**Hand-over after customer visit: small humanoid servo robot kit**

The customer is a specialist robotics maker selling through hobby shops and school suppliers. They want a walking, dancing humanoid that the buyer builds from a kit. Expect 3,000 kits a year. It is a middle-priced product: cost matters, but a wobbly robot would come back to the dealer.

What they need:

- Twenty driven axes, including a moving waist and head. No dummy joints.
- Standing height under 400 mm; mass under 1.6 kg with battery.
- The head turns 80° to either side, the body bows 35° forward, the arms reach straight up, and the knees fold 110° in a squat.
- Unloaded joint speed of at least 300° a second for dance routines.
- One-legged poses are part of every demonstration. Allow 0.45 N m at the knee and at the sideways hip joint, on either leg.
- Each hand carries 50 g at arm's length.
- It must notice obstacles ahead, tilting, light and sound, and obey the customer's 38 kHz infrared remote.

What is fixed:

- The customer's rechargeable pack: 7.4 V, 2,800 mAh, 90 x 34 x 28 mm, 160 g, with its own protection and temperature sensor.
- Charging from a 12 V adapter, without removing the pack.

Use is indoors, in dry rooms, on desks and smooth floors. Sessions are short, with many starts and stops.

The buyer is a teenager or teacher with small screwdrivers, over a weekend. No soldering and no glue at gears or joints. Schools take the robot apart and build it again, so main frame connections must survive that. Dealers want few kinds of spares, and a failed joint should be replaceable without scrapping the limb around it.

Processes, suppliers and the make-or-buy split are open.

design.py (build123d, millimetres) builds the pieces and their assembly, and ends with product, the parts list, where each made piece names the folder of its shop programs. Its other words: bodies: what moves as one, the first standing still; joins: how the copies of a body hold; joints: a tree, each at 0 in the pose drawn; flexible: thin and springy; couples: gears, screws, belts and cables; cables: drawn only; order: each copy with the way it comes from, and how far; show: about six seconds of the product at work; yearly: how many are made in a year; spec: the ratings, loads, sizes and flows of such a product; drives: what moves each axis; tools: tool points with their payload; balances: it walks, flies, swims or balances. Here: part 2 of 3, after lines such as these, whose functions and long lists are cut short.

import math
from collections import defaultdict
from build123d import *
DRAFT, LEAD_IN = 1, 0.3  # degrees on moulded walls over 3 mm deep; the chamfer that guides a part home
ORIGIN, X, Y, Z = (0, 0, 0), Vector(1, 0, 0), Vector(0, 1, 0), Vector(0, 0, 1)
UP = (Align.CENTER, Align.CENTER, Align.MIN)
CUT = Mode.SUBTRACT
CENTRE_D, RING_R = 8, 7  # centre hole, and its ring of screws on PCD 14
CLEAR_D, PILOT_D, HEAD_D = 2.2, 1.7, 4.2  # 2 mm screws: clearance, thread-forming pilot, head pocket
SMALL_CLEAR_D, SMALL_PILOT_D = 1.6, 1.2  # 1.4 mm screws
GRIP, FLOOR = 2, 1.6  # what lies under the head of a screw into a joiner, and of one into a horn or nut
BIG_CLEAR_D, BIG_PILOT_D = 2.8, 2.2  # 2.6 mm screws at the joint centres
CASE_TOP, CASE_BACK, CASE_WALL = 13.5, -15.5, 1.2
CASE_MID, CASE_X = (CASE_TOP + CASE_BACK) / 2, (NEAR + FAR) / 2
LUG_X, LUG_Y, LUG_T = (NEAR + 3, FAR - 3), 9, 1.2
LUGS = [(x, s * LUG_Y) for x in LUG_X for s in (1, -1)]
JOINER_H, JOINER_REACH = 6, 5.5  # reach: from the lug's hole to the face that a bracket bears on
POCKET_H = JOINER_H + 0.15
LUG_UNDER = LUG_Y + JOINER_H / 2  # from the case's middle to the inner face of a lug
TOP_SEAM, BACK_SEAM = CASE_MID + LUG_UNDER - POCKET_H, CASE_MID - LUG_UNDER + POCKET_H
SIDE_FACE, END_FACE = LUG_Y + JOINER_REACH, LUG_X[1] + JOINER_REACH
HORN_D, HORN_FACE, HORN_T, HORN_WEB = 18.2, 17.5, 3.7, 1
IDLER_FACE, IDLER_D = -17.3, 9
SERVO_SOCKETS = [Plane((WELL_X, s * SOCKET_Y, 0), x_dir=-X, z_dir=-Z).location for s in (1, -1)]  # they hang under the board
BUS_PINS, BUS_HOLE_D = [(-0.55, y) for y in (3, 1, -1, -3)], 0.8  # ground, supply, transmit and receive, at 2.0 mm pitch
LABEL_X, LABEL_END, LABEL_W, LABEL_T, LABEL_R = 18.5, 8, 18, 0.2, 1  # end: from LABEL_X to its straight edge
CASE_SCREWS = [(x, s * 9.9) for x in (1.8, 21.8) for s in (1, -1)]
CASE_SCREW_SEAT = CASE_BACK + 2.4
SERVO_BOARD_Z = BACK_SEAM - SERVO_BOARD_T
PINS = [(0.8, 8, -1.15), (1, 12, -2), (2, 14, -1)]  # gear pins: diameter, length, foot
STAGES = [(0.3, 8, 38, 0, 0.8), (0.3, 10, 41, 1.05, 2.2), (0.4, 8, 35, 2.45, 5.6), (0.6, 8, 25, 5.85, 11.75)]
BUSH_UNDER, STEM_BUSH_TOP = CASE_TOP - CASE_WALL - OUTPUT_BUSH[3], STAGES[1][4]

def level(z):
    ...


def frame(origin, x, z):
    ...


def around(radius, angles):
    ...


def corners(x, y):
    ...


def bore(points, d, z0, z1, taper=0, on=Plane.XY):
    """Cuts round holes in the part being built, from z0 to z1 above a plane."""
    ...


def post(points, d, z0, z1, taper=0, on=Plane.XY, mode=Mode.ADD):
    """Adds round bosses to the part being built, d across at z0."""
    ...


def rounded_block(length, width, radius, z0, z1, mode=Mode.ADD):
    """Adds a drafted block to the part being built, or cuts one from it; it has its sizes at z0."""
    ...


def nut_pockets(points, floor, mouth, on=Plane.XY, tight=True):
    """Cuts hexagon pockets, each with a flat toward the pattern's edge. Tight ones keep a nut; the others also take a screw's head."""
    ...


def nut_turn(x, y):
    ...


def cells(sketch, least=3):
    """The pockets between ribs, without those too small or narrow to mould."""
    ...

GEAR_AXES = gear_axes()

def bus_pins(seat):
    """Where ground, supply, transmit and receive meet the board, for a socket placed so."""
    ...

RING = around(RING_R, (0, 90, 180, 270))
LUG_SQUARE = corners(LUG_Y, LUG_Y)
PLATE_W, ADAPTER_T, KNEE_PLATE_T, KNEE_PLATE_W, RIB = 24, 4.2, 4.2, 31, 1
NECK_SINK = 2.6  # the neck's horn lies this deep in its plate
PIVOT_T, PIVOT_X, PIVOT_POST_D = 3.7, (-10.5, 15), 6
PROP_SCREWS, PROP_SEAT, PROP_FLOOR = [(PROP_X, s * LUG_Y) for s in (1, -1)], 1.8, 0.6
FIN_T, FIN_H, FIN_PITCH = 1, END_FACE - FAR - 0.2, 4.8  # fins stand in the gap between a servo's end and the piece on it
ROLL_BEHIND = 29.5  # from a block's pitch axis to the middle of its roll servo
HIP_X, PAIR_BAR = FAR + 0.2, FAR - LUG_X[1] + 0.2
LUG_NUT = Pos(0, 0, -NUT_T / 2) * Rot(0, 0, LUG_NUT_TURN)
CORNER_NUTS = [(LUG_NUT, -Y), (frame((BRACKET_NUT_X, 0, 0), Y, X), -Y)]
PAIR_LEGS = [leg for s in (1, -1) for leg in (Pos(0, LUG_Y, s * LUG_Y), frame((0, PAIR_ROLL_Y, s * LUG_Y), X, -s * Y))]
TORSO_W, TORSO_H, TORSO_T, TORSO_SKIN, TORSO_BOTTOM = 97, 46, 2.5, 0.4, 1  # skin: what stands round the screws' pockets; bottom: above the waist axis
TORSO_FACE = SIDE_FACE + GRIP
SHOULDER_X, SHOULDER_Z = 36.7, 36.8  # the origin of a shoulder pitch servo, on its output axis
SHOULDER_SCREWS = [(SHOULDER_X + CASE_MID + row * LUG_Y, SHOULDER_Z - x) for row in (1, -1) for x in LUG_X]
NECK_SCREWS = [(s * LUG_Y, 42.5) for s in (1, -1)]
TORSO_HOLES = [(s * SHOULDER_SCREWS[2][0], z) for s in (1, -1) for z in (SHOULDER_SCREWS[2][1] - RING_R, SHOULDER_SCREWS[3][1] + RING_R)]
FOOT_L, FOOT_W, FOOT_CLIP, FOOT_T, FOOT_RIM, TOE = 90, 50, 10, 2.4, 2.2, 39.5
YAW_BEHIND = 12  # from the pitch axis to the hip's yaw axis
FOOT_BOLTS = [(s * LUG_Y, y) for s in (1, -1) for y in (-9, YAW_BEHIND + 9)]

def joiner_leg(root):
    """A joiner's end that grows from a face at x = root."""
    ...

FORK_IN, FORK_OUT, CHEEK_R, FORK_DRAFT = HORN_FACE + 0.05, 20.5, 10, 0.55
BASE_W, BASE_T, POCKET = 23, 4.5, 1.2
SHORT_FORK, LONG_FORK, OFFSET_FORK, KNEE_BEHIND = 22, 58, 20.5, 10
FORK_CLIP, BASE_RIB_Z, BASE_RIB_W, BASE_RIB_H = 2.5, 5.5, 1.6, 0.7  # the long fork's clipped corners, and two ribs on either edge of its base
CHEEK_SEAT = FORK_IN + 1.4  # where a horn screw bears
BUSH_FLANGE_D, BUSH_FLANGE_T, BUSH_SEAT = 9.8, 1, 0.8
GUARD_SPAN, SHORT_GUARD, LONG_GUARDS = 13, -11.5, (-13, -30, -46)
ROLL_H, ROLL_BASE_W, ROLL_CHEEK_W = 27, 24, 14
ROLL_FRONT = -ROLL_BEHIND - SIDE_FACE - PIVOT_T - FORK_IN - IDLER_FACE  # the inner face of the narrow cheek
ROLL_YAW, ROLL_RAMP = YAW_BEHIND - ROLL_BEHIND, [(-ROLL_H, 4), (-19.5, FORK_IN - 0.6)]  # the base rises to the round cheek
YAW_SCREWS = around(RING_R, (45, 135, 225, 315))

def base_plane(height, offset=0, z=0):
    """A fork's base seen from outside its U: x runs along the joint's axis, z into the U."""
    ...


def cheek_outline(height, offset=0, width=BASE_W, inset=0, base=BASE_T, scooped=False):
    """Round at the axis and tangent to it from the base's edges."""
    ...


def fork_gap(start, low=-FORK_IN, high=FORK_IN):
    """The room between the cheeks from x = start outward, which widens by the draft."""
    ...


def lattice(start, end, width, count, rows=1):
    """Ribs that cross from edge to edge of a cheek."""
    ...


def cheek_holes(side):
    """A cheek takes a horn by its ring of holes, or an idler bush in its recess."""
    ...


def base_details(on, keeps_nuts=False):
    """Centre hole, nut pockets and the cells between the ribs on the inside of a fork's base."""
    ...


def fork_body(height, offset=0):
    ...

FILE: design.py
def make_long_fork():
    root, web_h, flange = BASE_T - LONG_FORK, 9, 1.8
    guards = [(x, s * GUARD_SPAN / 2) for x in LONG_GUARDS for s in (1, -1)]
    with BuildPart() as gussets:  # a wall on either edge, high at the horn's cheek and low across the base
        extrude(cheek_outline(LONG_FORK), FORK_IN, both=True)
        with BuildSketch(Plane.XZ) as side:
            Polygon((root - 1, FORK_IN), (root - 1, -FORK_IN), (root + 14, -FORK_IN), (root + 13, -16.2), (web_h - LONG_FORK, -15),
                    (web_h - LONG_FORK, 13), (root + 20, 14.4), (root + 21, FORK_IN), align=None)
            fillet(side.vertices().group_by(Axis.X)[1], 3.5)
        extrude(amount=BASE_W, both=True, mode=Mode.INTERSECT)
        with BuildSketch(base_plane(LONG_FORK).offset(30)):
            Rectangle(3 * FORK_IN, BASE_W - 2 * flange)
        extrude(amount=-30, taper=FORK_DRAFT, mode=CUT)
    with BuildPart() as fork:
        add(fork_body(LONG_FORK))
        add(gussets.part)
        base_details(base_plane(LONG_FORK))
        with BuildSketch(mode=Mode.PRIVATE) as web:
            add(cheek_outline(LONG_FORK, inset=1.3))
            with Locations((root + 0.5, 0)):
                Rectangle(BASE_T + 1, BASE_W, align=(Align.MAX, Align.CENTER), mode=CUT)
            add(lattice(root, -CHEEK_R, BASE_W - 3, 4, 2), mode=CUT)
            Circle(CHEEK_R, mode=CUT)
            with Locations(*guards):
                Circle(1.8, mode=CUT)
            with Locations((root - 2, 0)):
                with GridLocations(0, 4, 1, 3):
                    Rectangle(2.6, 3)
        for s in (1, -1):
            extrude([level(s * FORK_OUT) * cell for cell in cells(web.sketch)], POCKET, -Z * s, mode=CUT)
            cheek_holes(s)
        bore(guards, SMALL_PILOT_D, -FORK_OUT, 0.6 - FORK_IN)
        with BuildSketch(Plane.XZ):
            with Locations((-LONG_FORK, FORK_OUT), (-LONG_FORK, -FORK_OUT)):
                RegularPolygon(FORK_CLIP, 4)
        extrude(amount=BASE_W, both=True, mode=CUT)
        with Locations(*[(-LONG_FORK, y, z) for y, z in corners(BASE_W / 2, BASE_RIB_Z)]):
            Box(BASE_T, 2 * BASE_RIB_H, BASE_RIB_W, align=(Align.MIN, Align.CENTER, Align.CENTER))
    return fork.part


def make_roll_bracket():
    """The wide U at hip and ankle: a round cheek on the roll servo's horn, a narrow one on the pivot plate."""
    on, root, front = base_plane(ROLL_H, 0, ROLL_YAW), BASE_T - ROLL_H, ROLL_FRONT - FORK_OUT + FORK_IN
    bolts = [(y - YAW_BEHIND, x) for x, y in FOOT_BOLTS]
    ramp, waist = [z for _, z in ROLL_RAMP], CHEEK_R
    with BuildPart() as base:
        with BuildSketch(Plane.XZ) as side:
            Polygon((-ROLL_H, ROLL_FRONT + 0.6), (root, ROLL_FRONT + 0.6), (root, ramp[0] - 1), (-13.8, ramp[1]), *ROLL_RAMP[::-1], align=None)
            fillet([v for v in side.vertices() if ramp[0] - 2 < v.Y < ramp[0] + 1], 12)
        extrude(amount=ROLL_BASE_W, both=True)
        plan = [(front, 9.5), (ROLL_FRONT + 0.6, 9.5), (ROLL_FRONT + 5, ROLL_BASE_W / 2), (-5, ROLL_BASE_W / 2), (0, waist), (FORK_OUT, waist)]
        with BuildSketch(base_plane(ROLL_H)):
            Polygon(*[(z, -y) for z, y in plan], *plan[::-1], align=None)
        extrude(amount=ROLL_H, taper=DRAFT * 0.6, mode=Mode.INTERSECT)
    with BuildPart() as bracket:
        add(base.part)
        extrude(level(ramp[1]) * cheek_outline(-ROLL_RAMP[1][0], width=2 * waist, base=5.7), FORK_OUT - ramp[1], Z, taper=2)
        with BuildSketch(level(ROLL_FRONT + 0.6)):
            Circle(ROLL_CHEEK_W / 2)
            Rectangle(ROLL_H, ROLL_CHEEK_W, align=(Align.MAX, Align.CENTER))
            with Locations((-ROLL_H, 0)):
                Rectangle(BASE_T, 19, align=(Align.MIN, Align.CENTER))
        extrude(amount=front - ROLL_FRONT - 0.6, taper=2)
        add(fork_gap(root, ROLL_FRONT, 0), mode=CUT)
        add(fork_gap(-13.8, 0, FORK_IN), mode=CUT)
        with BuildSketch(mode=Mode.PRIVATE) as web:
            with Locations((root / 2, 0)):
                Rectangle(-root, ROLL_CHEEK_W - 2.6)
            add(lattice(root, -6, ROLL_CHEEK_W - 2.6, 3), mode=CUT)
            Circle(ROLL_CHEEK_W / 2 - 0.5, mode=CUT)
        extrude([level(front) * cell for cell in cells(web.sketch, 2)], POCKET, Z, mode=CUT)
        bore([(0, 0)], CENTRE_D, front, ROLL_FRONT + 0.6)
        bore([(0, 0)], BUSH_FLANGE_D + 0.3, front, front + BUSH_FLANGE_T + 0.3)
        cheek_holes(1)
        with BuildSketch(mode=Mode.PRIVATE) as web:
            with Locations((-YAW_BEHIND / 2 - 1, 0)):
                Rectangle(38, ROLL_BASE_W - 3)
                with GridLocations(9.5, 0, 5, 1):
                    Rectangle(RIB, ROLL_BASE_W, mode=CUT)
            with Locations((0, 0), (-YAW_BEHIND, 0)):
                Circle(CENTRE_D / 2 + RIB, mode=CUT)
            with Locations(*bolts, *YAW_SCREWS):
                Circle(3.3, mode=CUT)
        extrude([on.offset(FLOOR) * cell for cell in cells(web.sketch)], BASE_T, X, mode=CUT)
        for z, floor in ((-1.2, FLOOR), (5, 3.4), (11.4, 7)):  # cells up the ramp
            with BuildSketch(base_plane(ROLL_H, 0, z).offset(ROLL_H / 2)):
                with GridLocations(0, 6, 1, 3):
                    Rectangle(5.4, 5.2)
            extrude(amount=floor - ROLL_H / 2, taper=DRAFT, mode=CUT)
        bore([(0, 0), (-YAW_BEHIND, 0)], CENTRE_D, 0, BASE_T, on=on)
        bore(bolts + YAW_SCREWS, CLEAR_D, 0, BASE_T, on=on)
        bore(YAW_SCREWS, HEAD_D - 0.2, FLOOR, BASE_T, on=on)
        nut_pockets(bolts, FLOOR, BASE_T, on)
    return bracket.part


GUARD_W, GUARD_EAR, GUARD_H, LEAD_D = 4.6, 1.2, 2.9, 1.1  # the bus lead is a flat four-wire cable of this thickness


def make_cable_guard():
    with BuildPart() as guard:
        with BuildSketch():
            SlotCenterToCenter(GUARD_SPAN, GUARD_W, rotation=90)
        extrude(amount=GUARD_EAR)
        Box(GUARD_W, GUARD_SPAN - HEAD_D, GUARD_H, align=UP)
        chamfer(guard.edges().group_by(Axis.Z)[-1].filter_by(Axis.X), 0.6)
        Box(GUARD_W, GUARD_SPAN - HEAD_D - 2.4, GUARD_H - 1, align=UP, mode=CUT)
        bore([(0, s * GUARD_SPAN / 2) for s in (1, -1)], SMALL_CLEAR_D, 0, GUARD_H)
    return guard.part


# ---- Hand: x runs from the wrist to the tip, z toward the back of the hand
HAND_L, HAND_W, HAND_TIP_R, HAND_EDGE_R, HAND_BASE_T, HAND_WALL, HAND_SIDE = 60.5, 28.4, 9, 4, 4, 2.2, 2.8
HAND_BACK, PALM = [(0, 13.9), (24, 18), (63, -2.5)], [(0, 3), (20, 7), (63, -3.5)]  # each a straight, then an arc
PAD_W, PAD_T, PAD_X, PAD_ROLL, PAD_STEP, PAD_PEGS = 22, 1.8, (5, 51), (31.5, 7.6), (41, 2.6), (14, 41)
PAD_PROUD, PAD_PEG_D = 0.6, 2.3
# The fingers hide the wrist's back row from a driver, so the hand has two joiners' legs there, which the servo's lug screws hold
HAND_LEGS = [frame((-JOINER_REACH, s * LUG_Y, LUG_Y), X, -Y) for s in (1, -1)]
HAND_SCREWS, HAND_SEAT = [(s * LUG_Y, -LUG_Y) for s in (1, -1)], 3


def below(line, lift=0, shift=0, width=80):
    """All that lies on the palm's side of one of the hand's lines."""
    start, turn, end = [Vector(x + shift, z + lift) for x, z in line]
    with BuildPart() as side:
        with BuildSketch(Plane.XZ):
            with BuildLine():
                TangentArc(turn, end, tangent=turn - start)
                Polyline(end, (90, end.Y), (90, -50), (2 * start.X - turn.X, -50), 2 * start - turn, turn)
            make_face()
        extrude(amount=width / 2, both=True)
    return side.part


def palm_height(x):
    return below(PALM).find_intersection_points(Axis((x, 0, 40), -Z))[0][0].Z


def scoop(wall=0, side=0):
    with BuildPart() as body:
        with BuildSketch(level(-8)) as plan:
            with Locations((-4, 0)):
                Rectangle(HAND_L + 4 - side, HAND_W - 2 * side, align=(Align.MIN, Align.CENTER))
            fillet(plan.vertices().group_by(Axis.X)[-1], HAND_TIP_R - side)
        extrude(amount=30, taper=DRAFT * 0.6)
        add(below(HAND_BACK, -wall, -wall / 2), mode=Mode.INTERSECT)
        back = [f for f in body.faces() if f.normal_at().Z > 0.3]
        rim = [e for f in back for e in f.edges() if e.center().X > 0 and sum(e in g.edges() for g in back) == 1]
        fillet(rim, HAND_EDGE_R - wall)
    return body.part


def wrist_plane():
    """The outer face of the hand's base, with its draft."""
    return Plane((HAND_BASE_T, 0, 0), x_dir=Y, z_dir=X.rotate(Axis.Y, DRAFT * 0.6))


def hand_seats():
    """The seats of the palm row's screws run out to the base's edge."""
    with BuildPart() as seats:
        with BuildSketch(Plane.YZ.offset(HAND_SEAT)):
            with Locations(*[(y, z - PLATE_W / 2) for y, z in HAND_SCREWS]):
                SlotCenterToCenter(PLATE_W, HEAD_D, rotation=90)
        extrude(amount=2)
    return seats.part


def make_hand():
    with BuildPart() as ribs:  # two ribs, and a boss for each peg of the pad
        with BuildSketch(level(-10)):
            with Locations((30, 4), (30, -4)):
                Rectangle(70, 0.9)
            with Locations(*[(x, 0) for x in PAD_PEGS]):
                Circle(2.1)
        extrude(amount=30, taper=-DRAFT * 0.6)
        add(below(PALM, PAD_T - PAD_PROUD), mode=CUT)
    with BuildPart() as room:
        add(scoop(HAND_WALL, HAND_SIDE))
        add(ribs.part, mode=CUT)
    with BuildPart() as base:
        with BuildSketch(Plane.YZ.offset(HAND_BASE_T + 0.5)):
            with Locations((0, 0.5)):
                RectangleRounded(HAND_W - 1.5, PLATE_W + 1, 2)
        extrude(amount=-HAND_BASE_T - 0.5, taper=DRAFT)
        split(bisect_by=wrist_plane(), keep=Keep.BOTTOM)
    with BuildPart() as hand:
        add(scoop())
        add(below(PALM), mode=CUT)
        split(bisect_by=Plane.YZ.offset(HAND_BASE_T - 1.2))
        add(room.part, mode=CUT)
        add(base.part)
        with BuildSketch(Plane.YZ):
            with GridLocations(5.6, 5.6, 2, 4):
                Rectangle(4.5, 4.5)
            with GridLocations(18.2, 5.6, 2, 2):
                Rectangle(5.4, 4.5)
        extrude(amount=HAND_BASE_T - 1.8, mode=CUT)
        add([leg * joiner_leg(JOINER_REACH) for leg in HAND_LEGS])
        with BuildSketch(Plane.YZ):
            with GridLocations(HAND_W - 3.2, FIN_PITCH, 2, 2):
                Rectangle(1.2, FIN_T)
        extrude(amount=-FIN_H)
        bore(HAND_SCREWS, CLEAR_D, 0, HAND_BASE_T, on=Plane.YZ)
        add(hand_seats(), mode=CUT)
        bore([(PAD_PEGS[0] - 2, s * (HAND_W - HAND_SIDE - 0.5) / 2) for s in (1, -1)], 1.1, 0, PALM[1][1])
        for x in PAD_PEGS:
            bore([(x, 0)], PAD_PEG_D + 0.1, 0, palm_height(x) + 5)
    return hand.part


def make_palm_pad():
    (x, d), (start, rise), end = PAD_ROLL, PAD_STEP, PAD_X[1]
    centre = [(x, palm_height(x) - d / 2 + 0.3)]
    with BuildPart() as pad:
        add(below(PALM, PAD_T - PAD_PROUD))
        add(below(PALM, -PAD_PROUD), mode=CUT)
        with BuildSketch(Plane.XZ):  # the step at the fingertips
            Polygon((start, palm_height(start) - 0.3), (end - 4, palm_height(end - 4) - rise - 1), (end + 1, palm_height(end + 1) - rise),
                    (end + 1, palm_height(end + 1)), align=None)
        extrude(amount=PAD_W, both=True)
        with BuildSketch(level(-8)):
            with Locations((sum(PAD_X) / 2, 0)):
                RectangleRounded(end - PAD_X[0], PAD_W, 3)
        extrude(amount=20, taper=DRAFT * 0.6, mode=Mode.INTERSECT)
        with BuildSketch(Plane.XZ):  # the hollow roll across the palm
            with Locations(*centre):
                Circle(d / 2)
                Trapezoid(d, d / 2, 90 + 2 * DRAFT, align=(Align.CENTER, Align.MIN))
        extrude(amount=PAD_W / 2 - 1, both=True)
        for s in (1, -1):
            bore(centre, d - 4, s * (PAD_W / 2 - 1), 0, DRAFT, on=Plane.XZ)
        for peg in PAD_PEGS:
            post([(peg, 0)], PAD_PEG_D, palm_height(peg) + 0.4, palm_height(peg) + 4.4)
    return pad.part


# ---- Housings: z points away from the plate that carries each
PELVIS_L, PELVIS_H, PELVIS_R, PELVIS_T, PELVIS_Z = 106, 39, 3.4, 3.7, 48  # z: its middle above the hip axes
YAW_Z = ROLL_H + HORN_FACE
PELVIS_SCREWS = [(s * (HIP_X - x), YAW_Z - CASE_MID + row * LUG_Y - PELVIS_Z) for s in (1, -1) for x in LUG_X for row in (1, -1)]
BOX_SCREWS, BOX_DEPTH, SHELL = corners(49.6, 16.1), 32.6, 1.6
BOX_NOTCH_W, BOX_NOTCH_H = 6, 5.2  # for the battery's lead
PACK = (90, 34, 28)  # the battery
FOAM_L, FOAM_W, FOAM_T, FOAM_R = 90, 30, 2, 3  # a sheet on either face of the battery, squeezed by a quarter
BATTERY_WIRE_D, BATTERY_LEAD_Z = 2.4, 3.6  # 16 AWG, on which the JST VH plug bears 10 A
PACK_Z = (BOX_DEPTH - SHELL - PACK[2]) / 2
CONTROL_L, CONTROL_H, CONTROL_R, CONTROL_Z = 108, 58, 5, 20  # z: its middle above the waist axis
CONTROL_FOOT, CONTROL_SEAM, CONTROL_WING, CONTROL_TOP, CONTROL_HUMP_L, HUMP_R = 2, 21, 25.5, 35, 64, 4.5
CONTROL_MOUNTS = [(s * x, y - CONTROL_Z) for s in (1, -1) for x, y in SHOULDER_SCREWS[2:]]
MOUNT_SEAT, LID_SCREWS, BOARD_T = CONTROL_FOOT + 3, corners(47.5, 22.5), 1.6
LID_SEAT = CONTROL_SEAM + 2.4
BOARD_L, BOARD_H = CONTROL_L - 2 * SHELL - 0.8, CONTROL_H - 2 * SHELL - 0.8
BUS_X, BUS_PITCH = 48, 11.5
BUS_SOCKETS = [Pos(s * BUS_X, k * BUS_PITCH, BOARD_T) for s in (-1, 1) for k in (1, 0, -1)]  # they stand on the board
SENSOR_SOCKETS = [(-37.5, 13), (-37.5, 3), (37.5, -9)]  # receiver and two distance sensors
BATTERY_SOCKET, POWER_SWITCH, RADIO_SOCKET = (-36.9, -10.8), (37.5, 8), (38, 19.5)
KEYS = [(9.6 * (k - 2.5), -15) for k in range(6)]
LAMPS = [(x, -22.5) for x, _ in KEYS]
KEY_D, KEY_SWITCH_H, KEY_PLAY = 6, 5, 0.45
KEYPAD_PEGS, KEYPAD_PEG_D, KEYPAD_T = [(s * (KEYS[-1][0] - KEYS[3][0]), KEYS[0][1]) for s in (1, 0, -1)], 1.8, 1
JACKS = [(-22, 10.4, 11.4), (23, 8, 6.6)]  # the charging jack and the serial jack look upward, clear of the head: x, width, height
SERIAL_JACK_Y = BOARD_H / 2 + 0.9  # its nose stands just out of the case
LIGHT_SENSOR, MICROPHONE, BUZZER = (3, 21), (11, 21), (36.5, -20)
GRILLE_W, GRILLE_WALL, GRILLE_RISE = 12.4, 1.3, 1.1  # the lid is raised over the buzzer
GYRO_AT, GYRO_L, GYRO_W, GYRO_T = (17, 1), 24, 13, 1.2
GYRO_HEADERS = [(0, 4.6, 0), (9.8, -0.8, 90)]  # on the gyro board: x, y, direction
HEADER_PITCH, HEADER_HOLE_D, SOCKET_H, HEADER_H = 2, 0.8, 4.3, 2  # 2.0 mm pin header and socket
CHEST_L, CHEST_H, CHEST_R, CHEST_DEPTH, CHEST_WALL, CHEST_NOTCH_H = 48, 22, 3.6, 12, 1.4, 6.6
CHEST_EAR_X, CHEST_Z, CHEST_STAND = TORSO_HOLES[1][0], TORSO_HOLES[1][1] + RING_R, 5.6
HOOD_L, HOOD_H, HOOD_TOP = 33, 11.6, 15.2
WINDOW_L, WINDOW_H, WINDOW_T, WINDOW_SINK = 30, 9, 1, 0.5
RANGER_PITCH, RANGER_EAR_T, RANGER_PLUG_Y = 37, 1.5, -12.4  # Sharp GP2Y0A21
RANGER_SCREWS = [(s * RANGER_PITCH / 2, 0) for s in (1, -1)]
RECEIVER_L, RECEIVER_W, RECEIVER_R, RECEIVER_H, RECEIVER_Z = 23, 12, 2, 6.4, 49  # z: its underside above the waist axis
RECEIVER_X, RECEIVER_Y, RECEIVER_FLOOR, RECEIVER_NOTCH_H, DOME_D = SHOULDER_X + CASE_MID, -18.5, 1.2, 2.2, 5
RECEIVER_DROP, RECEIVER_TAB, RECEIVER_TAB_T = RECEIVER_Z - SHOULDER_SCREWS[0][1], -TORSO_FACE - RECEIVER_Y, 3
RECEIVER_SCREWS = [(8, -2.7), (-8, -2.7)]


def make_pelvis_plate():
    """Carries both hip servos and closes the battery box."""
    spare = [(s * x, 15) for s in (1, -1) for x in (31, 39.5)]
    with BuildPart() as plate:
        rounded_block(PELVIS_L, PELVIS_H, PELVIS_R, PELVIS_T, 0)
        with BuildSketch(level(PELVIS_T), mode=Mode.PRIVATE) as web:
            Rectangle(PELVIS_L - 2 * SHELL, PELVIS_H - 2 * SHELL)
            with GridLocations(13, 0, 7, 1):
                Rectangle(1.2, PELVIS_H, mode=CUT)
            Rectangle(PELVIS_L, 1.2, mode=CUT)
            with Locations(*PELVIS_SCREWS):
                Rectangle(7.6, 6.4, mode=CUT)
            with Locations(*BOX_SCREWS):
                Circle(3.2, mode=CUT)
        extrude(cells(web.sketch), PELVIS_T - GRIP, -Z, mode=CUT)
        bore(PELVIS_SCREWS + BOX_SCREWS + spare, CLEAR_D, 0, PELVIS_T)
        bore(PELVIS_SCREWS, HEAD_D, GRIP, PELVIS_T)
    return plate.part


def make_battery_box():
    with BuildPart() as case:
        rounded_block(PELVIS_L, PELVIS_H, PELVIS_R, 0, BOX_DEPTH)
        fillet(case.faces().sort_by(Axis.Z)[-1].edges(), 2.4)
        rounded_block(PELVIS_L - 2 * SHELL, PELVIS_H - 2 * SHELL, PELVIS_R - SHELL, 0, BOX_DEPTH - SHELL, CUT)
        post(BOX_SCREWS, 5, BOX_DEPTH - SHELL, 0, DRAFT * 0.6)
        bore(BOX_SCREWS, PILOT_D, 0, 7, DRAFT * 0.6)
        with BuildSketch(level(BOX_DEPTH - SHELL)):  # ribs keep the pack off the ends
            with Locations(*corners((PACK[0] + PELVIS_L) / 4 - 0.3, 8)):
                Rectangle((PELVIS_L - PACK[0]) / 2 - 1.2, 1.3)
        extrude(amount=-10, taper=DRAFT)
        with BuildSketch():  # the lead leaves here
            with Locations((-PELVIS_L / 2, 0)):
                Rectangle(6, BOX_NOTCH_W)
        extrude(amount=BOX_NOTCH_H, taper=3, mode=CUT)
    return case.part


def make_battery():
    with BuildPart() as pack:
        Box(*PACK, align=UP)
        fillet(pack.edges().filter_by(Axis.X), 3)
    return pack.part


CABLE_TIE_BUNDLE = 2 * BATTERY_WIRE_D + 0.2  # the battery's three wires; inside the wall, the tie takes a pull on them
CABLE_TIE_W = 2.5  # strap width
CABLE_TIE_T = 1  # strap thickness
CABLE_TIE_HEAD_L = 5  # head length, along the strap
CABLE_TIE_HEAD_W = 4.7  # width over all, across the head or its screw eye
CABLE_TIE_HEAD_H = 3.6  # head height, outward from the bundle
CABLE_TIE_HOLE = 0  # screw hole in the eye, 0 without one
CABLE_TIE_EYE_T = 0  # thickness of the eye, 0 without one


def make_cable_tie_tie():
    r = CABLE_TIE_BUNDLE / 2
    with BuildPart() as tie:
        with Locations((-r - CABLE_TIE_T / 2, 0, -r - CABLE_TIE_HEAD_H / 2)):
            Box(CABLE_TIE_HEAD_L, CABLE_TIE_HEAD_W, CABLE_TIE_HEAD_H)
            fillet(tie.edges().filter_by(Axis.Z), CABLE_TIE_HEAD_L / 5)
            fillet(tie.faces().sort_by(Axis.Z)[0].edges(), CABLE_TIE_T / 3)
            Box(CABLE_TIE_T * 2, CABLE_TIE_W + 0.6, CABLE_TIE_HEAD_H, mode=Mode.SUBTRACT)  # the slot for the tail
            Box(CABLE_TIE_T, CABLE_TIE_W, CABLE_TIE_HEAD_H)  # the tail, cut flush
        with BuildSketch(Plane.XZ):  # the strap leaves the head sideways and comes back down into it
            Circle(r + CABLE_TIE_T)
            with Locations((-(r + CABLE_TIE_T) / 2, -(r + CABLE_TIE_T) / 2)):
                Rectangle(r + CABLE_TIE_T, r + CABLE_TIE_T)
            Circle(r, mode=Mode.SUBTRACT)
            with Locations((-r / 2, -r / 2)):
                Rectangle(r, r, mode=Mode.SUBTRACT)
        extrude(amount=CABLE_TIE_W / 2, both=True)
        if CABLE_TIE_HOLE:  # the screw eye below the head, its back flush with the head's side, so that the tail runs along the wall
            with BuildSketch(Plane((-r - CABLE_TIE_T / 2 - CABLE_TIE_HEAD_L / 2, 0, -r - CABLE_TIE_HEAD_H - CABLE_TIE_HOLE), (0, 1, 0), (1, 0, 0))):
                Circle(CABLE_TIE_HOLE)
                with Locations((0, CABLE_TIE_HOLE / 2 + 0.5)):
                    Rectangle(1.4 * CABLE_TIE_HOLE, CABLE_TIE_HOLE + 1)
                Circle(CABLE_TIE_HOLE / 2, mode=Mode.SUBTRACT)
            extrude(amount=CABLE_TIE_EYE_T)
    return tie.part


def make_battery_foam():
    with BuildPart() as foam:
        with BuildSketch():
            RectangleRounded(FOAM_L, FOAM_W, FOAM_R)
        extrude(amount=FOAM_T)
    return foam.part


def make_controller_base():
    floor, board = CONTROL_FOOT + SHELL, CONTROL_SEAM - BOARD_T
    with BuildPart() as base:
        rounded_block(CONTROL_L, CONTROL_H, CONTROL_R, CONTROL_SEAM, CONTROL_FOOT)
        fillet(base.faces().sort_by(Axis.Z)[0].edges(), 1.5)
        rounded_block(CONTROL_L - 2 * SHELL, CONTROL_H - 2 * SHELL, CONTROL_R - SHELL, CONTROL_SEAM, floor, CUT)
        post(CONTROL_MOUNTS, 5, CONTROL_FOOT, 0, DRAFT)
        post(CONTROL_MOUNTS, 5, floor, MOUNT_SEAT)
        post(LID_SCREWS, 5.4, floor, board, DRAFT)
        post([(x, y) for x in (-41.5, -14.4, 14.4, 41.5) for y in (-19.5, 3)], 3, floor, board, DRAFT)  # under keys and sockets
        bore(CONTROL_MOUNTS, CLEAR_D + 0.15, 0, MOUNT_SEAT, DRAFT * 0.6)
        bore(LID_SCREWS, PILOT_D, board, board - 6, DRAFT * 0.6)
    return base.part


def make_controller_lid():
    inside = CONTROL_TOP - SHELL
    with BuildPart() as lid:
        rounded_block(CONTROL_L, CONTROL_H, CONTROL_R, CONTROL_SEAM, CONTROL_WING)
        fillet(lid.faces().sort_by(Axis.Z)[-1].edges(), 1.5)
        hump = rounded_block(CONTROL_HUMP_L, CONTROL_H, HUMP_R, CONTROL_SEAM, CONTROL_TOP, Mode.PRIVATE)
        add(hump.fillet(3, hump.faces().sort_by(Axis.Z)[-1].edges()))
        with BuildSketch(level(CONTROL_WING)):
            with Locations(BUZZER):
                RectangleRounded(GRILLE_W, GRILLE_W, GRILLE_WALL + 0.3)
        extrude(amount=GRILLE_RISE, taper=DRAFT)
        rounded_block(CONTROL_L - 2 * SHELL, CONTROL_H - 2 * SHELL, CONTROL_R - SHELL, CONTROL_SEAM, CONTROL_WING - SHELL, CUT)
        with BuildSketch(level(CONTROL_WING - SHELL)):
            with Locations(BUZZER):
                RectangleRounded(GRILLE_W - 2 * GRILLE_WALL, GRILLE_W - 2 * GRILLE_WALL, 0.3)
        extrude(amount=GRILLE_RISE, taper=DRAFT, mode=CUT)
        bore([Vector(BUZZER) + p for p in around(2.5, range(0, 360, 60))], 1.4, CONTROL_WING - SHELL, CONTROL_WING + GRILLE_RISE)
        room = rounded_block(CONTROL_HUMP_L - 2 * SHELL, CONTROL_H - 2 * SHELL, HUMP_R - SHELL, CONTROL_SEAM, inside, Mode.PRIVATE)
        add(room.fillet(1, room.faces().sort_by(Axis.Z)[-1].edges()), mode=CUT)
        post(LID_SCREWS, 6.4, CONTROL_WING - SHELL, CONTROL_SEAM, DRAFT)
        bore(LID_SCREWS, CLEAR_D, CONTROL_SEAM, CONTROL_WING)
        bore(LID_SCREWS, HEAD_D, CONTROL_WING, LID_SEAT, DRAFT)
        with BuildSketch(level(CONTROL_WING)):  # windows for sockets and switch
            with GridLocations(2 * BUS_X, 0, 2, 1):
                RectangleRounded(6.2, 3 * BUS_PITCH + 0.3, 0.5)
            with Locations(*SENSOR_SOCKETS):
                RectangleRounded(5.6, 8.8, 0.5)
            with Locations(BATTERY_SOCKET):
                RectangleRounded(9.4, 12.8, 0.5)
            with Locations(RADIO_SOCKET):
                RectangleRounded(9, 3, 0.5)
            with Locations(POWER_SWITCH):
                RectangleRounded(5.6, 10, 0.5)
        extrude(amount=-SHELL, mode=CUT)
        for x, width, height in JACKS:
            with BuildSketch(level(CONTROL_SEAM)):
                with Locations((x, CONTROL_H / 2)):
                    Rectangle(width, 2 * SHELL + 2)
            extrude(amount=height, taper=3, mode=CUT)
        post(KEYPAD_PEGS, KEYPAD_PEG_D, inside, inside - KEYPAD_T - 0.6)
        bore(KEYS, KEY_D + 0.6, inside, CONTROL_TOP)
        bore(LAMPS + [MICROPHONE], 1.8, inside, CONTROL_TOP)
        bore([LIGHT_SENSOR], 4.5, inside, CONTROL_TOP)
    return lid.part


def make_keypad():
    web = CONTROL_TOP - SHELL
    with BuildPart() as keypad:
        with BuildSketch(level(web)):
            with Locations((0, KEYS[0][1])):
                RectangleRounded(2 * KEYS[-1][0] + 9.6, 10, 2)
        extrude(amount=-KEYPAD_T)
        post(KEYS, KEY_D, web, CONTROL_TOP + 1.2, DRAFT)
        fillet(keypad.edges().group_by(Axis.Z)[-1], 0.8)
        post(KEYS, 4, web - KEYPAD_T, CONTROL_SEAM + KEY_SWITCH_H + KEY_PLAY, DRAFT)
        bore(KEYPAD_PEGS, KEYPAD_PEG_D - 0.25, web, web - KEYPAD_T)
    return keypad.part


def header_holes(origin=(0, 0)):
    return [(origin[0] + x + a, origin[1] + y + b) for x, y, turn in GYRO_HEADERS for k in range(4) for a, b in around(HEADER_PITCH * (k - 1.5), [turn])]


def make_controller_board():
    with BuildPart() as board:
        with BuildSketch():
            RectangleRounded(BOARD_L, BOARD_H, 3)
        extrude(amount=BOARD_T)
        bore(LID_SCREWS, CLEAR_D, 0, BOARD_T)
        bore([(JACKS[1][0], SERIAL_JACK_Y - y) for y in (2.2, 9.2)], 1.5, 0, BOARD_T)  # for the serial jack's pegs
        bore(header_holes(GYRO_AT), HEADER_HOLE_D, 0, BOARD_T)
        bore([pin for socket in BUS_SOCKETS for pin in bus_pins(socket)], BUS_HOLE_D, 0, BOARD_T)
    return board.part


def make_gyro_board():
    with BuildPart() as board:
        with BuildSketch():
            RectangleRounded(GYRO_L, GYRO_W, 1)
        extrude(amount=GYRO_T)
        bore(header_holes(), HEADER_HOLE_D, 0, GYRO_T)
    return board.part


def make_gyro_socket():
    pins = [(HEADER_PITCH * (k - 1.5), 0) for k in range(4)]
    with BuildPart() as socket:
        Box(4 * HEADER_PITCH + 0.4, 2.4, SOCKET_H, align=UP)
        post(pins, 0.5, 0, -BOARD_T - 0.8)
        bore(pins, 0.48, SOCKET_H, 0.5)
    return socket.part


def make_gyro_header():
    with BuildPart() as header:
        Box(4 * HEADER_PITCH, 2, HEADER_H, align=UP)
        post([(HEADER_PITCH * (k - 1.5), 0) for k in range(4)], 0.5, -3.5, HEADER_H + GYRO_T + 0.8)
    return header.part


def make_sensor_housing():
    """Stands on the torso plate with its two ears and its end walls; the sensor's optics lie in the hood."""
    inside, ears = CHEST_DEPTH - CHEST_WALL, [(s * CHEST_EAR_X, 0) for s in (1, -1)]
    with BuildPart() as housing:
        rounded_block(CHEST_L, CHEST_H, CHEST_R, 0, CHEST_DEPTH)
        fillet(housing.faces().sort_by(Axis.Z)[-1].edges(), 2.4)
        rounded_block(HOOD_L, HOOD_H, 1.5, CHEST_DEPTH, HOOD_TOP)
        with BuildSketch():
            SlotCenterToCenter(2 * CHEST_EAR_X, 6)
        extrude(amount=3)
        with BuildSketch():
            SlotCenterToCenter(2 * CHEST_EAR_X, 6)
            Rectangle(CHEST_L, CHEST_H - 2 * CHEST_R)
            Rectangle(CHEST_L - 2 * CHEST_WALL, CHEST_H, mode=CUT)
        extrude(amount=-CHEST_STAND, taper=DRAFT)
        rounded_block(CHEST_L - 2 * CHEST_WALL, CHEST_H - 2 * CHEST_WALL, CHEST_R - CHEST_WALL, 0, inside, CUT)
        post(RANGER_SCREWS, 5.4, inside, RANGER_EAR_T, DRAFT * 0.6)
        bore(RANGER_SCREWS, BIG_PILOT_D, RANGER_EAR_T, inside - 0.5, DRAFT * 0.6)
        rounded_block(HOOD_L - 2 * CHEST_WALL, HOOD_H - 2 * CHEST_WALL + 0.2, 0.3, inside, HOOD_TOP - CHEST_WALL, CUT)
        rounded_block(WINDOW_L - 2, WINDOW_H - 2, 0.5, HOOD_TOP - CHEST_WALL, HOOD_TOP, CUT)
        rounded_block(WINDOW_L + 0.2, WINDOW_H + 0.2, 1, HOOD_TOP, HOOD_TOP - WINDOW_SINK, CUT)
        with BuildSketch():  # the sensor's plug looks down
            with Locations((0, -CHEST_H / 2)):
                Rectangle(11.6, 5)
        extrude(amount=CHEST_NOTCH_H, taper=3, mode=CUT)
        bore(ears, PILOT_D, -CHEST_STAND, 3, DRAFT * 0.6)
    return housing.part


def make_sensor_window():
    with BuildPart() as window:
        rounded_block(WINDOW_L, WINDOW_H, 1, 0, WINDOW_T)
        chamfer(window.faces().sort_by(Axis.Z)[-1].edges(), 0.3)
    return window.part


def make_distance_sensor():
    with BuildPart() as sensor:
        with BuildSketch():
            SlotOverall(44.5, 7.5)
        extrude(amount=RANGER_EAR_T)
        Box(29.5, 13, 6.3, align=UP)
        Box(29.5, 8.4, 13.2, align=UP)
        with Locations((0, RANGER_PLUG_Y, 1)):
            Box(10, 6.5, 5, align=(Align.CENTER, Align.MIN, Align.MIN))
        post([(-10, 0), (8.5, 0)], 6.4, 13.2, 13.5)
        bore(RANGER_SCREWS, 3.2, 0, RANGER_EAR_T)
    return sensor.part


def make_receiver_base():
    """Its two tabs hang in front of the torso plate."""
    with BuildPart() as base:
        rounded_block(RECEIVER_L - 0.6, RECEIVER_W - 0.6, RECEIVER_R, 0, RECEIVER_FLOOR)
        with BuildSketch():
            with Locations(*[(s * LUG_Y, RECEIVER_TAB - RECEIVER_TAB_T / 2) for s in (1, -1)]):
                Rectangle(4.4, RECEIVER_TAB_T + 0.1)
        tabs = extrude(amount=-RECEIVER_DROP - 2.6, taper=DRAFT * 0.55)
        chamfer(tabs.edges().group_by(Axis.Z)[0].filter_by(Axis.Y), 1.2)
        bore([(s * LUG_Y, -RECEIVER_DROP) for s in (1, -1)], CLEAR_D, -RECEIVER_W, RECEIVER_W, on=Plane.XZ)
        bore(RECEIVER_SCREWS, SMALL_CLEAR_D, 0, RECEIVER_FLOOR)
    return base.part


def make_receiver_case():
    with BuildPart() as case:
        rounded_block(RECEIVER_L, RECEIVER_W, RECEIVER_R, 0, RECEIVER_H)
        chamfer(case.faces().sort_by(Axis.Z)[-1].edges(), 1.2)
        rounded_block(RECEIVER_L - 2 * SHELL, RECEIVER_W - 2 * SHELL, 1, 0, RECEIVER_H - SHELL, CUT)
        post(RECEIVER_SCREWS, 5, RECEIVER_H - SHELL, 0, DRAFT * 0.6)
        bore(RECEIVER_SCREWS, SMALL_PILOT_D, 0, 4, DRAFT * 0.6)
        bore([(0, 0)], DOME_D + 0.3, RECEIVER_H - SHELL, RECEIVER_H)
        with Locations((0, RECEIVER_W / 2, 0)):  # the lead leaves here
            Box(4.5, 5, RECEIVER_NOTCH_H, align=UP, mode=CUT)
    return case.part


def make_receiver():
    with BuildPart() as module:
        Box(10.6, 8.4, 1.2, align=UP)
        Box(7, 7.4, RECEIVER_H - SHELL, align=UP)
        post([(0, 0)], DOME_D, 0, RECEIVER_H + 1.2)
        fillet(module.edges().sort_by(Axis.Z)[-1], DOME_D / 2 - 0.5)
    return module.part


# ---- Putting the kit together: every copy's place, its body, and the step that fits it
STALL_TORQUE, RATED_TORQUE, SERVO_SPEED = 1.18, 0.17, 360  # N m at 7.4 V, stalled and for steady use at 0.45 A; degrees a second
places, bodies = defaultdict(list), defaultdict(list)
joins, joints, couples, drives, order, cables = [], [], [], [], [], []


def point(at, p):
    return [round(v, 3) for v in (at * Pos(p)).position]


def way(at, direction):
    return [round(v, 6) for v in (at * Pos(direction)).position - at.position]


def put(piece, at, body):
    places[piece].append(at)
    bodies[body].append(f"{piece}-{len(places[piece])}")
    return bodies[body][-1]


def step(copies, at=None, direction=Z, travel=30):
    """Fits copies or a group; they come from that direction of the frame at."""
    copies = [copies] if isinstance(copies, str) else copies
    return {"put": copies, "from": way(at, direction), "travel": travel} if at is not None else {"put": copies}


def group(name, steps):
    order.append({"group": name, "steps": steps})
    return f"@{name}"


def fasten(piece, at, seats, direction, body, travel=12):
    """Screws with their heads on the seats, facing that way."""
    return step([put(piece, at * Plane(seat, z_dir=direction).location, body) for seat in seats], at, direction, travel)


def gear_angles(output):
    """How motor and gears stand, with their teeth in mesh, when the output stands at that angle."""
    angles = [output]
    for k in (3, 2, 1, 0):
        (x0, y0), (x1, y1), (_, pinion, wheel, _, _) = GEAR_AXES[k + 1], GEAR_AXES[k], STAGES[k]
        line = math.degrees(math.atan2(y1 - y0, x1 - x0))
        angles.insert(0, (line + 180 + (180 - wheel * (angles[0] - line)) / pinion) % 360)
    return angles


def fit_sockets(board, seats, plugged, body):
    """Bus sockets on a board, and the plugs of the leads in some of them."""
    sockets, plugs = [put("Bus socket", seat, body) for seat in seats], [put("Bus plug", seats[k], body) for k in plugged]
    joins.extend([[socket, board, "solder"] for socket in sockets] + [[plug, sockets[k], "press"] for plug, k in zip(plugs, plugged)])
    return sockets, plugs

def fit_servo(name, at, body, leads=(1, -1)):
    """The servo of a joint with all that is inside it; its horn goes with the joint's other link. leads: the sides on which it is plugged."""
    joint = next(j for j in joints if j["name"] == name)
    horn_body = joint["moves"] if body == joint["on"] else joint["on"]
    sense = round(Vector(joint["axis"]).dot(Vector(way(at, Z)))) * (1 if body == joint["on"] else -1)
    angles = gear_angles(sense * (POSE[name] - CENTRED.get(kind(name), 0)))
    spun = [at * Pos(axis) * Rot(0, 0, angle) for axis, angle in zip(GEAR_AXES, angles)]
    trains = [f"{name} {part}" for part in ("rotor", "first gear", "second gear", "third gear")]
    middle, top, back, motor, pot = [put(piece, at, body) for piece in ("Servo middle case", "Servo top case", "Servo back case", "Motor", "Potentiometer")]
    bush, stem_bush = put("Output bush", at * Pos(0, 0, BUSH_UNDER), body), put("Stem bush", at * frame((0, 0, STEM_BUSH_TOP), X, -Z), body)
    pins = [put(piece, at * Pos(*axis, pin[2]), body) for piece, axis, pin in zip(("First gear pin", "Second gear pin", "Third gear pin"), GEAR_AXES[1:4], PINS)]
    board_at = at * Pos(0, 0, SERVO_BOARD_Z)
    board = put("Servo board", board_at, body)
    sockets, plugs = fit_sockets(board, [board_at * seat for seat in SERVO_SOCKETS], [(1, -1).index(s) for s in leads], body)
    label = put("Servo label", at * Pos(LABEL_X, 0, CASE_TOP), body)
    shaft = put("Motor shaft", spun[0], trains[0])
    gears = [put(*copy) for copy in zip(("Motor pinion", "First gear", "Second gear", "Third gear", "Output gear"), spun, trains + [horn_body])]
    wiper, horn = put("Potentiometer rotor", spun[4], horn_body), put("Horn", spun[4], horn_body)
    for k in (3, 2, 1, 0):
        joints.append({"name": trains[k], "type": "hinge", "on": body, "moves": trains[k], "at": point(at, GEAR_AXES[k]), "axis": way(at, Z)})
        couples.append({"follows": trains[k], "drive": name if k == 3 else trains[k + 1], "between": gears[k:k + 2],
                        "ratio": -STAGES[k][2] / STAGES[k][1] * (sense if k == 3 else 1)})
    drives.append({"joint": name, "by": [motor, shaft], "rated": RATED_TORQUE, "peak": STALL_TORQUE, "speed": SERVO_SPEED, "brake": False})
    joins.extend([[*pair, "press"] for pair in ((gears[0], shaft), (bush, top), (stem_bush, middle), (wiper, gears[4]), (horn, gears[4]))])
    joins.extend([[motor, board, "solder"], [pot, board, "solder"], [label, top, "glue"]])
    cover = group(f"{name} top", [step(top), step(bush, at, -Z, 12)])
    electronics = group(f"{name} board", [step(board), step(sockets, at, -Z, 4)])
    return group(f"{name} servo", [
        step(middle), step(stem_bush, at, Z, 8), step([motor, shaft], at, -Z, 14), step(pins, at, Z, 16), step(gears[0], at, Z, 5),
        step([pot, wiper], at, -Z, 16), step(electronics, at, -Z, 12), *[step(gear, at, Z, 18) for gear in gears[1:]], step(cover, at, Z, 16), step(back, at, -Z, 12),
        fasten("Case screw", at, [(*p, CASE_SCREW_SEAT) for p in CASE_SCREWS], -Z, body, 28), step(label, at, Z, 5), step(horn, at, Z, 6),
        *[step(plug, at, -Z, 8) for plug in plugs]])


POSE = {"waist": 9, "neck": 30,
        "left shoulder pitch": 73, "left shoulder roll": 27, "left elbow": 53,
        "right shoulder pitch": 171, "right shoulder roll": 28, "right elbow": 62,
        "left hip yaw": 41, "left hip roll": 22, "left hip pitch": 44, "left knee": 49, "left ankle pitch": 7, "left ankle roll": 10.6,
        "right hip yaw": 49, "right hip roll": -1, "right hip pitch": -1, "right knee": 29, "right ankle pitch": 18.6, "right ankle roll": 1.0}
# The controller's limits. Backward, the waist stops short of the battery box, and the neck short of the receiver; toes down, the shin's
# cross member would meet the roll servo. The controller holds the knee to 100 degrees unless hip and ankle are folded too, as in SQUAT.
LIMITS = {"waist": (-4, 40), "neck": (-90, 90), "shoulder pitch": (-105, 195), "shoulder roll": (-10, 170), "elbow": (-90, 90),
          "hip yaw": (-30, 90), "hip roll": (-10, 60), "hip pitch": (-30, 100), "knee": (0, 130), "ankle pitch": (-30, 60), "ankle roll": (-30, 30)}
SQUAT = {"hip pitch": 65, "ankle pitch": 60}
# Each fork is screwed on with the horn's notch at the case's ridge and the joint straight, or at these angles. No output then turns more than
# 150 degrees from the middle of its potentiometer's track, which reads 166 either way
CENTRED = {"shoulder pitch": 45, "shoulder roll": 90}
SIDES = {"left": 1, "right": -1}
WAIST_Z = YAW_Z - CASE_BACK + OFFSET_FORK
NECK_SEAT = NECK_SCREWS[0][1] + JOINER_H / 2
NECK_Z = NECK_SEAT + ADAPTER_T - NECK_SINK + HORN_FACE
ARM_X, UPPER_ARM = SHOULDER_X + HORN_FACE + SHORT_FORK, END_FACE + ADAPTER_T + SHORT_FORK
THIGH, SHIN, ANKLE = LONG_FORK + OFFSET_FORK, SIDE_FACE + KNEE_PLATE_T + LONG_FORK, ROLL_H + FOOT_T
# Joint, the link it stands on, the link it moves, its place on the first, its axis
SKELETON = [("waist", "pelvis", "torso", (0, -KNEE_BEHIND, WAIST_Z), X), ("neck", "torso", "head", (0, 0, NECK_Z), Z)]
for side, s in SIDES.items():
    SKELETON += [(f"{side} {joint}", on if on in ("torso", "pelvis") else f"{side} {on}", f"{side} {moves}", origin, axis) for joint, on, moves, origin, axis in (
        ("shoulder pitch", "torso", "shoulder", (s * ARM_X, 0, SHOULDER_Z), -X),
        ("shoulder roll", "shoulder", "upper arm", ORIGIN, -s * Y),
        ("elbow", "upper arm", "forearm", (0, -CASE_MID, -UPPER_ARM), s * Y),
        ("hip yaw", "pelvis", "hip", (s * HIP_X, 0, 0), s * Z),
        ("hip roll", "hip", "hip block", (0, -YAW_BEHIND, 0), -s * Y),
        ("hip pitch", "hip block", "thigh", (s * CASE_MID, 0, 0), -X),
        ("knee", "thigh", "shin", (0, KNEE_BEHIND, -THIGH), X),
        ("ankle pitch", "shin", "ankle block", (-s * CASE_MID, -KNEE_BEHIND, -SHIN), -X),
        ("ankle roll", "ankle block", "foot", ORIGIN, s * Y))]


def kind(joint):
    return joint.removeprefix("left ").removeprefix("right ")


def link_frames(pose):
    """Where each link lies when the robot stands with its left sole flat on the floor."""
    links = {"pelvis": Location()}
    for name, on, moves, origin, axis in SKELETON:
        links[moves] = links[on] * Pos(origin) * Location(ORIGIN, tuple(axis), pose.get(name, 0))
    stand = Rot(0, 0, pose.get("left hip yaw", 0)) * (links["left foot"] * Pos(0, 0, -ANKLE)).inverse()
    hips = (stand * links["pelvis"]).position
    return {link: Pos(-hips.X, -hips.Y, 0) * stand * at for link, at in links.items()}


LINKS = link_frames(POSE)
bodies["pelvis"] = []
for name, on, moves, origin, axis in SKELETON:
    low, high = LIMITS[kind(name)]
    joints.append({"name": name, "type": "hinge", "on": on, "moves": moves, "at": point(LINKS[on], origin), "axis": way(LINKS[on], axis),
                   "range": [round(low - POSE[name], 1), round(high - POSE[name], 1)]})
    if kind(name) == "knee":
        folded = {name.replace("knee", other): angle for other, angle in SQUAT.items()}
        joints[-1]["after"] = {other: round(angle - POSE[other], 1) for other, angle in folded.items()}


def lug_screws(at, body, lugs):
    """lugs: x, y and row (1 at the horn's face, -1 at the back) on a servo."""
    return [fasten("Bolt", at, seats, Z * row, body) for row in (1, -1)
            if (seats := [(x, y, CASE_MID + row * (LUG_UNDER + LUG_T)) for x, y, r in lugs if r == row])]


def with_nuts(piece, at, body, slots):
    """A piece with a nut pushed into each of its slots; slots: the nut's place on the piece, and the way it comes from."""
    copy = put(piece, at, body)
    return group(f"{copy} with nuts", [step(copy), *[step(put("Nut", at * seat, body), at, direction, 7) for seat, direction in slots]])


def corner_joiner(at, body, centre, out, outer):
    """out: toward the bracket; outer: its face that stays in view."""
    return with_nuts("Corner joiner", at * frame(centre, out, out.cross(outer)), body, CORNER_NUTS)


def fit_joiners(at, body, lugs, at_end=False):
    """Corner joiners in a servo's pockets; they look out of its side, or of its end."""
    steps = []
    for x, y, row in lugs:
        out, outer = [Y * math.copysign(1, y), X * math.copysign(1, x)][::-1 if at_end else 1]
        steps.append(step(corner_joiner(at, body, (x, y, CASE_MID + row * LUG_Y), out, outer), at, out, 8))
    return steps


def joined_up(at, body, lugs, at_end=False):
    return fit_joiners(at, body, lugs, at_end) + lug_screws(at, body, lugs)


def lugs_at(xs, signs, rows=(1, -1)):
    return [(x, sign * LUG_Y, row) for x in xs for sign in signs for row in rows]


def seats(points, z):
    return [(x, y, z) for x, y in points]


def horn_screws(horn_at, body, ring, seat):
    return [fasten("Centre screw", horn_at, [(0, 0, HORN_FACE)], Z, body), fasten("Horn screw", horn_at, seats(ring, seat), Z, body, 6)]


def idler(boss, body):
    """The bush and its screw on a boss whose face is that frame's z = 0."""
    return [step(put("Idler bush", boss, body), boss, Z, 8), fasten("Idler screw", boss, [(0, 0, BUSH_SEAT)], Z, body)]


def straddle(servo_at, servo_body, fork_at, fork_body):
    """What fixes a fork once it lies over its servo."""
    return horn_screws(fork_at, fork_body, RING, CHEEK_SEAT) + idler(servo_at * frame((0, 0, IDLER_FACE), X, -Z), servo_body)


def guards(fork_at, body, stations):
    steps = []
    for x in stations:
        at = fork_at * frame((x, 0, -FORK_OUT), X, -Z)
        steps += [step(put("Cable guard", at, body), at, Z, 6),
                  fasten("Guard screw", at, [(0, sign * GUARD_SPAN / 2, GUARD_EAR) for sign in (1, -1)], Z, body, 8)]
    return steps


def pocketed(piece, at, body, pockets_at, points, z):
    """A piece with nuts pressed into its pockets; they come from +z of pockets_at and lie on that level."""
    copy = put(piece, at, body)
    nuts = [put("Nut", pockets_at * Pos(x, y, z) * Rot(0, 0, nut_turn(x, y)), body) for x, y in points]
    joins.extend([nut, copy, "press"] for nut in nuts)
    return group(f"{copy} with nuts", [step(copy), step(nuts, pockets_at, Z, 6)])


def base_frame(fork_at, height, offset=0, z=0):
    return fork_at * base_plane(height, offset, z).location


def arm_frames(side):
    """The roll servo, the elbow servo, and the fork that straddles each."""
    shoulder, upper, fore = [LINKS[f"{side} {link}"] for link in ("shoulder", "upper arm", "forearm")]
    return (upper * frame(ORIGIN, -Z, -Y), fore * frame(ORIGIN, -Z, -Y),
            shoulder * frame(ORIGIN, SIDES[side] * X, -Y), upper * frame((0, -CASE_MID, -UPPER_ARM), -Z, -Y))


def build_arm(side):
    s, (shoulder, upper, fore) = SIDES[side], [f"{side} {link}" for link in ("shoulder", "upper arm", "forearm")]
    roll_at, elbow_at, shoulder_fork, elbow_fork = arm_frames(side)

    hand_at = LINKS[fore] * frame((0, -CASE_MID, -END_FACE), -Z, s * X)
    hand, pad = with_nuts("Hand", hand_at, fore, [(leg * LUG_NUT, -X) for leg in HAND_LEGS]), put("Palm pad", hand_at, fore)
    joins.append([pad, f"Hand-{len(places['Hand'])}", "glue"])
    forearm = group(fore, [
        step(fit_servo(f"{side} elbow", elbow_at, fore, [-s])), *joined_up(elbow_at, fore, lugs_at(LUG_X[1:], [-s]), at_end=True),
        step(hand, hand_at, X, 12), *lug_screws(elbow_at, fore, lugs_at(LUG_X[1:], [s])),
        fasten("Bolt", hand_at, [(HAND_SEAT, y, z) for y, z in HAND_SCREWS], X, fore, 9), step(pad, hand_at, -Z, 12)])

    adapter_at = roll_at * frame((END_FACE, 0, CASE_MID), Z, X)
    adapter = pocketed("Square adapter", adapter_at, upper, adapter_at * Rot(180, 0, 0), RING, FLOOR - ADAPTER_T)
    arm = group(f"{side} arm", [
        step(fit_servo(f"{side} shoulder roll", roll_at, upper)), *joined_up(roll_at, upper, lugs_at(LUG_X[1:], (1, -1)), at_end=True),
        step(adapter, adapter_at, Z, 10), fasten("Joiner screw", adapter_at, seats(LUG_SQUARE, GRIP), Z, upper),
        step(put("Short fork", elbow_fork, upper), elbow_fork, X, 10), fasten("Bolt", base_frame(elbow_fork, SHORT_FORK), seats(RING, FLOOR), Z, upper),
        step(forearm, elbow_fork, X, 30), *straddle(elbow_at, fore, elbow_fork, upper), *guards(elbow_fork, upper, [SHORT_GUARD])])
    return [step(put("Short fork", shoulder_fork, shoulder), shoulder_fork, X, 10),
            *horn_screws(LINKS[shoulder] * frame((-s * (HORN_FACE + SHORT_FORK), 0, 0), Y, s * X), shoulder, RING, HORN_FACE + FLOOR),
            step(arm, shoulder_fork, X, 30), *straddle(roll_at, upper, shoulder_fork, shoulder), *guards(shoulder_fork, shoulder, [SHORT_GUARD])]


def block_frames(side, joint):
    """Pitch servo and roll servo of a hip or ankle; their cases point toward the knee."""
    link, knee = LINKS[f"{side} {joint} block"], Z if joint == "ankle" else -Z
    return link * frame((SIDES[side] * CASE_MID, 0, 0), knee, -SIDES[side] * X), link * frame((0, ROLL_BEHIND, 0), knee, Y), knee


def build_block(side, joint, fork_at, bracket_at):
    """Two servos, the roll servo's back to the pitch servo's side. Gives the group, and the steps that fix the fork and the roll bracket on it."""
    body, (pitch_at, roll_at, knee) = f"{side} {joint} block", block_frames(side, joint)
    rear = round(Vector(way(pitch_at, Y)).dot(Vector(way(LINKS[body], Y))))
    plate_at = LINKS[body] * frame((0, -SIDE_FACE, 0), knee, -Y)
    ends = [LINKS[body] * frame(knee * x, knee * out, (knee * out).cross(Y)) for x, out in zip(LUG_X, (-1, 1))]
    pairs = [with_nuts("Pair joiner", end, body, [(leg * LUG_NUT, -X) for leg in PAIR_LEGS]) for end in ends]
    prop = pocketed("Pivot prop", plate_at, body, plate_at * Rot(180, 0, 0), PROP_SCREWS, PROP_FLOOR)
    plate = group(f"{body} pivot", [step(put("Pivot plate", plate_at, body)), step(prop, plate_at, -Z, 5),
                                    fasten("Prop screw", plate_at, seats(PROP_SCREWS, PROP_SEAT), Z, body)])
    spacers = [step([put("Pocket spacer", roll_at * Pos(x, sign * LUG_Y, TOP_SEAM + POCKET_H / 2), body) for x in LUG_X], roll_at, sign * Y, 6) for sign in (1, -1)]
    block = group(body, [
        step(fit_servo(f"{side} {joint} pitch", pitch_at, body, (1, -1) if joint == "ankle" else [rear])), *joined_up(pitch_at, body, lugs_at(LUG_X[:1], [-rear])),
        step(plate, plate_at, Z, 8), fasten("Joiner screw", plate_at, seats(LUGS[:2], GRIP), Z, body), step(pairs[0], ends[0], X, 10),
        step(fit_servo(f"{side} {joint} roll", roll_at, body, [SIDES[side]] if joint == "ankle" else (1, -1)), roll_at, X, 50),
        step(pairs[1], ends[1], X, 10), *lug_screws(pitch_at, body, lugs_at(LUG_X, [rear])),
        *spacers, fasten("Through bolt", roll_at, seats(LUGS, CASE_MID + LUG_UNDER + LUG_T), Z, body, 28)])
    fork_body, bracket_body = (f"{side} shin", f"{side} foot") if joint == "ankle" else (f"{side} thigh", f"{side} hip")
    return block, straddle(pitch_at, body, fork_at, fork_body), horn_screws(bracket_at, bracket_body, RING, CHEEK_SEAT) + idler(plate_at * Pos(0, 0, PIVOT_T), body)


def leg_frames(side):
    """The thigh's fork, the knee servo and the shin's fork."""
    inward = -SIDES[side] * X
    return (LINKS[f"{side} thigh"] * frame(ORIGIN, Z, inward), LINKS[f"{side} shin"] * frame(ORIGIN, -Y, inward),
            LINKS[f"{side} shin"] * frame((0, -KNEE_BEHIND, -SHIN), -Z, inward))


def build_leg(side):
    s, (hip, thigh, shin, foot) = SIDES[side], [f"{side} {link}" for link in ("hip", "thigh", "shin", "foot")]
    thigh_fork, knee_at, shin_fork = leg_frames(side)
    hip_bracket, ankle_bracket = LINKS[hip] * frame((0, -ROLL_YAW, 0), -Z, Y), LINKS[foot] * frame((0, ROLL_BEHIND, 0), Z, Y)
    hip_block, fix_thigh, fix_hip = build_block(side, "hip", thigh_fork, hip_bracket)
    ankle_block, fix_shin, fix_foot = build_block(side, "ankle", shin_fork, ankle_bracket)

    knee_fork = LINKS[thigh] * frame((0, KNEE_BEHIND, -THIGH), -Z, -X)
    knee_horn = LINKS[thigh] * frame((0, KNEE_BEHIND, -THIGH), -Z, -s * X)
    upper = group(thigh, [
        step(put("Long fork", thigh_fork, thigh)),
        step(pocketed("Knee fork", knee_fork, thigh, base_frame(knee_fork, OFFSET_FORK, KNEE_BEHIND), RING, FLOOR), knee_fork, X, 10),
        fasten("Bolt", base_frame(thigh_fork, LONG_FORK), seats(RING, FLOOR), Z, thigh), *guards(thigh_fork, thigh, LONG_GUARDS)])

    plate_at, under = LINKS[shin] * frame((0, 0, -SIDE_FACE), -Y, -Z) * Pos(0, s * CASE_MID, 0), base_frame(shin_fork, LONG_FORK)
    knee = group(f"{side} knee", [step(fit_servo(f"{side} knee", knee_at, shin)), *joined_up(knee_at, shin, lugs_at(LUG_X, [-s]))])
    lower = group(shin, [
        step(pocketed(f"{side.capitalize()} knee plate", plate_at, shin, under * Rot(180, 0, 0), RING, FLOOR)),
        step(put("Long fork", shin_fork, shin), shin_fork, X, 10), fasten("Bolt", under, seats(RING, FLOOR), Z, shin),
        step(knee, plate_at, -Z, 10), fasten("Joiner screw", plate_at, seats(LUGS, GRIP), Z, shin), *guards(shin_fork, shin, LONG_GUARDS)])

    sole = LINKS[foot] * Pos(0, 0, -ANKLE)
    leg = group(f"{side} leg", [
        step(pocketed("Roll bracket", ankle_bracket, foot, base_frame(ankle_bracket, ROLL_H, 0, ROLL_YAW), [(y - YAW_BEHIND, x) for x, y in FOOT_BOLTS], FLOOR)),
        step(put("Foot", sole, foot), sole, -Z, 10), fasten("Sole bolt", sole, seats(FOOT_BOLTS, 0.2), -Z, foot),
        step(ankle_block, ankle_bracket, X, 35), *fix_foot, step(lower, shin_fork, -X, 60), *fix_shin,
        step(upper, knee_fork, -X, 35), *straddle(knee_at, shin, knee_horn, thigh), step(hip_block, thigh_fork, X, 60), *fix_thigh])
    return [step(put("Roll bracket", hip_bracket, hip), hip_bracket, X, 10),
            *horn_screws(LINKS[hip] * frame((0, 0, YAW_Z), Y, -Z), hip, YAW_SCREWS, HORN_FACE + FLOOR), step(leg, hip_bracket, X, 35), *fix_hip]


YAW_AT = {side: LINKS["pelvis"] * frame((s * HIP_X, 0, YAW_Z), -s * X, -Z) for side, s in SIDES.items()}
SHOULDER_AT = {side: LINKS["torso"] * frame((s * SHOULDER_X, 0, SHOULDER_Z), -Z, s * X) for side, s in SIDES.items()}
WAIST_AT, HEAD_AT = LINKS["torso"] * frame(ORIGIN, Z, X), LINKS["head"] * frame(ORIGIN, Y, -Z)
BATTERY_AT = LINKS["pelvis"] * frame((0, SIDE_FACE + PELVIS_T, PELVIS_Z), -X, Y)
CONTROL_AT = LINKS["torso"] * frame((0, TORSO_FACE, CONTROL_Z), -X, Y)
CHEST_AT = LINKS["torso"] * frame((0, -TORSO_FACE - TORSO_SKIN - CHEST_STAND, CHEST_Z), X, -Y)
RECEIVER_AT = LINKS["torso"] * Pos(RECEIVER_X, RECEIVER_Y, RECEIVER_Z)
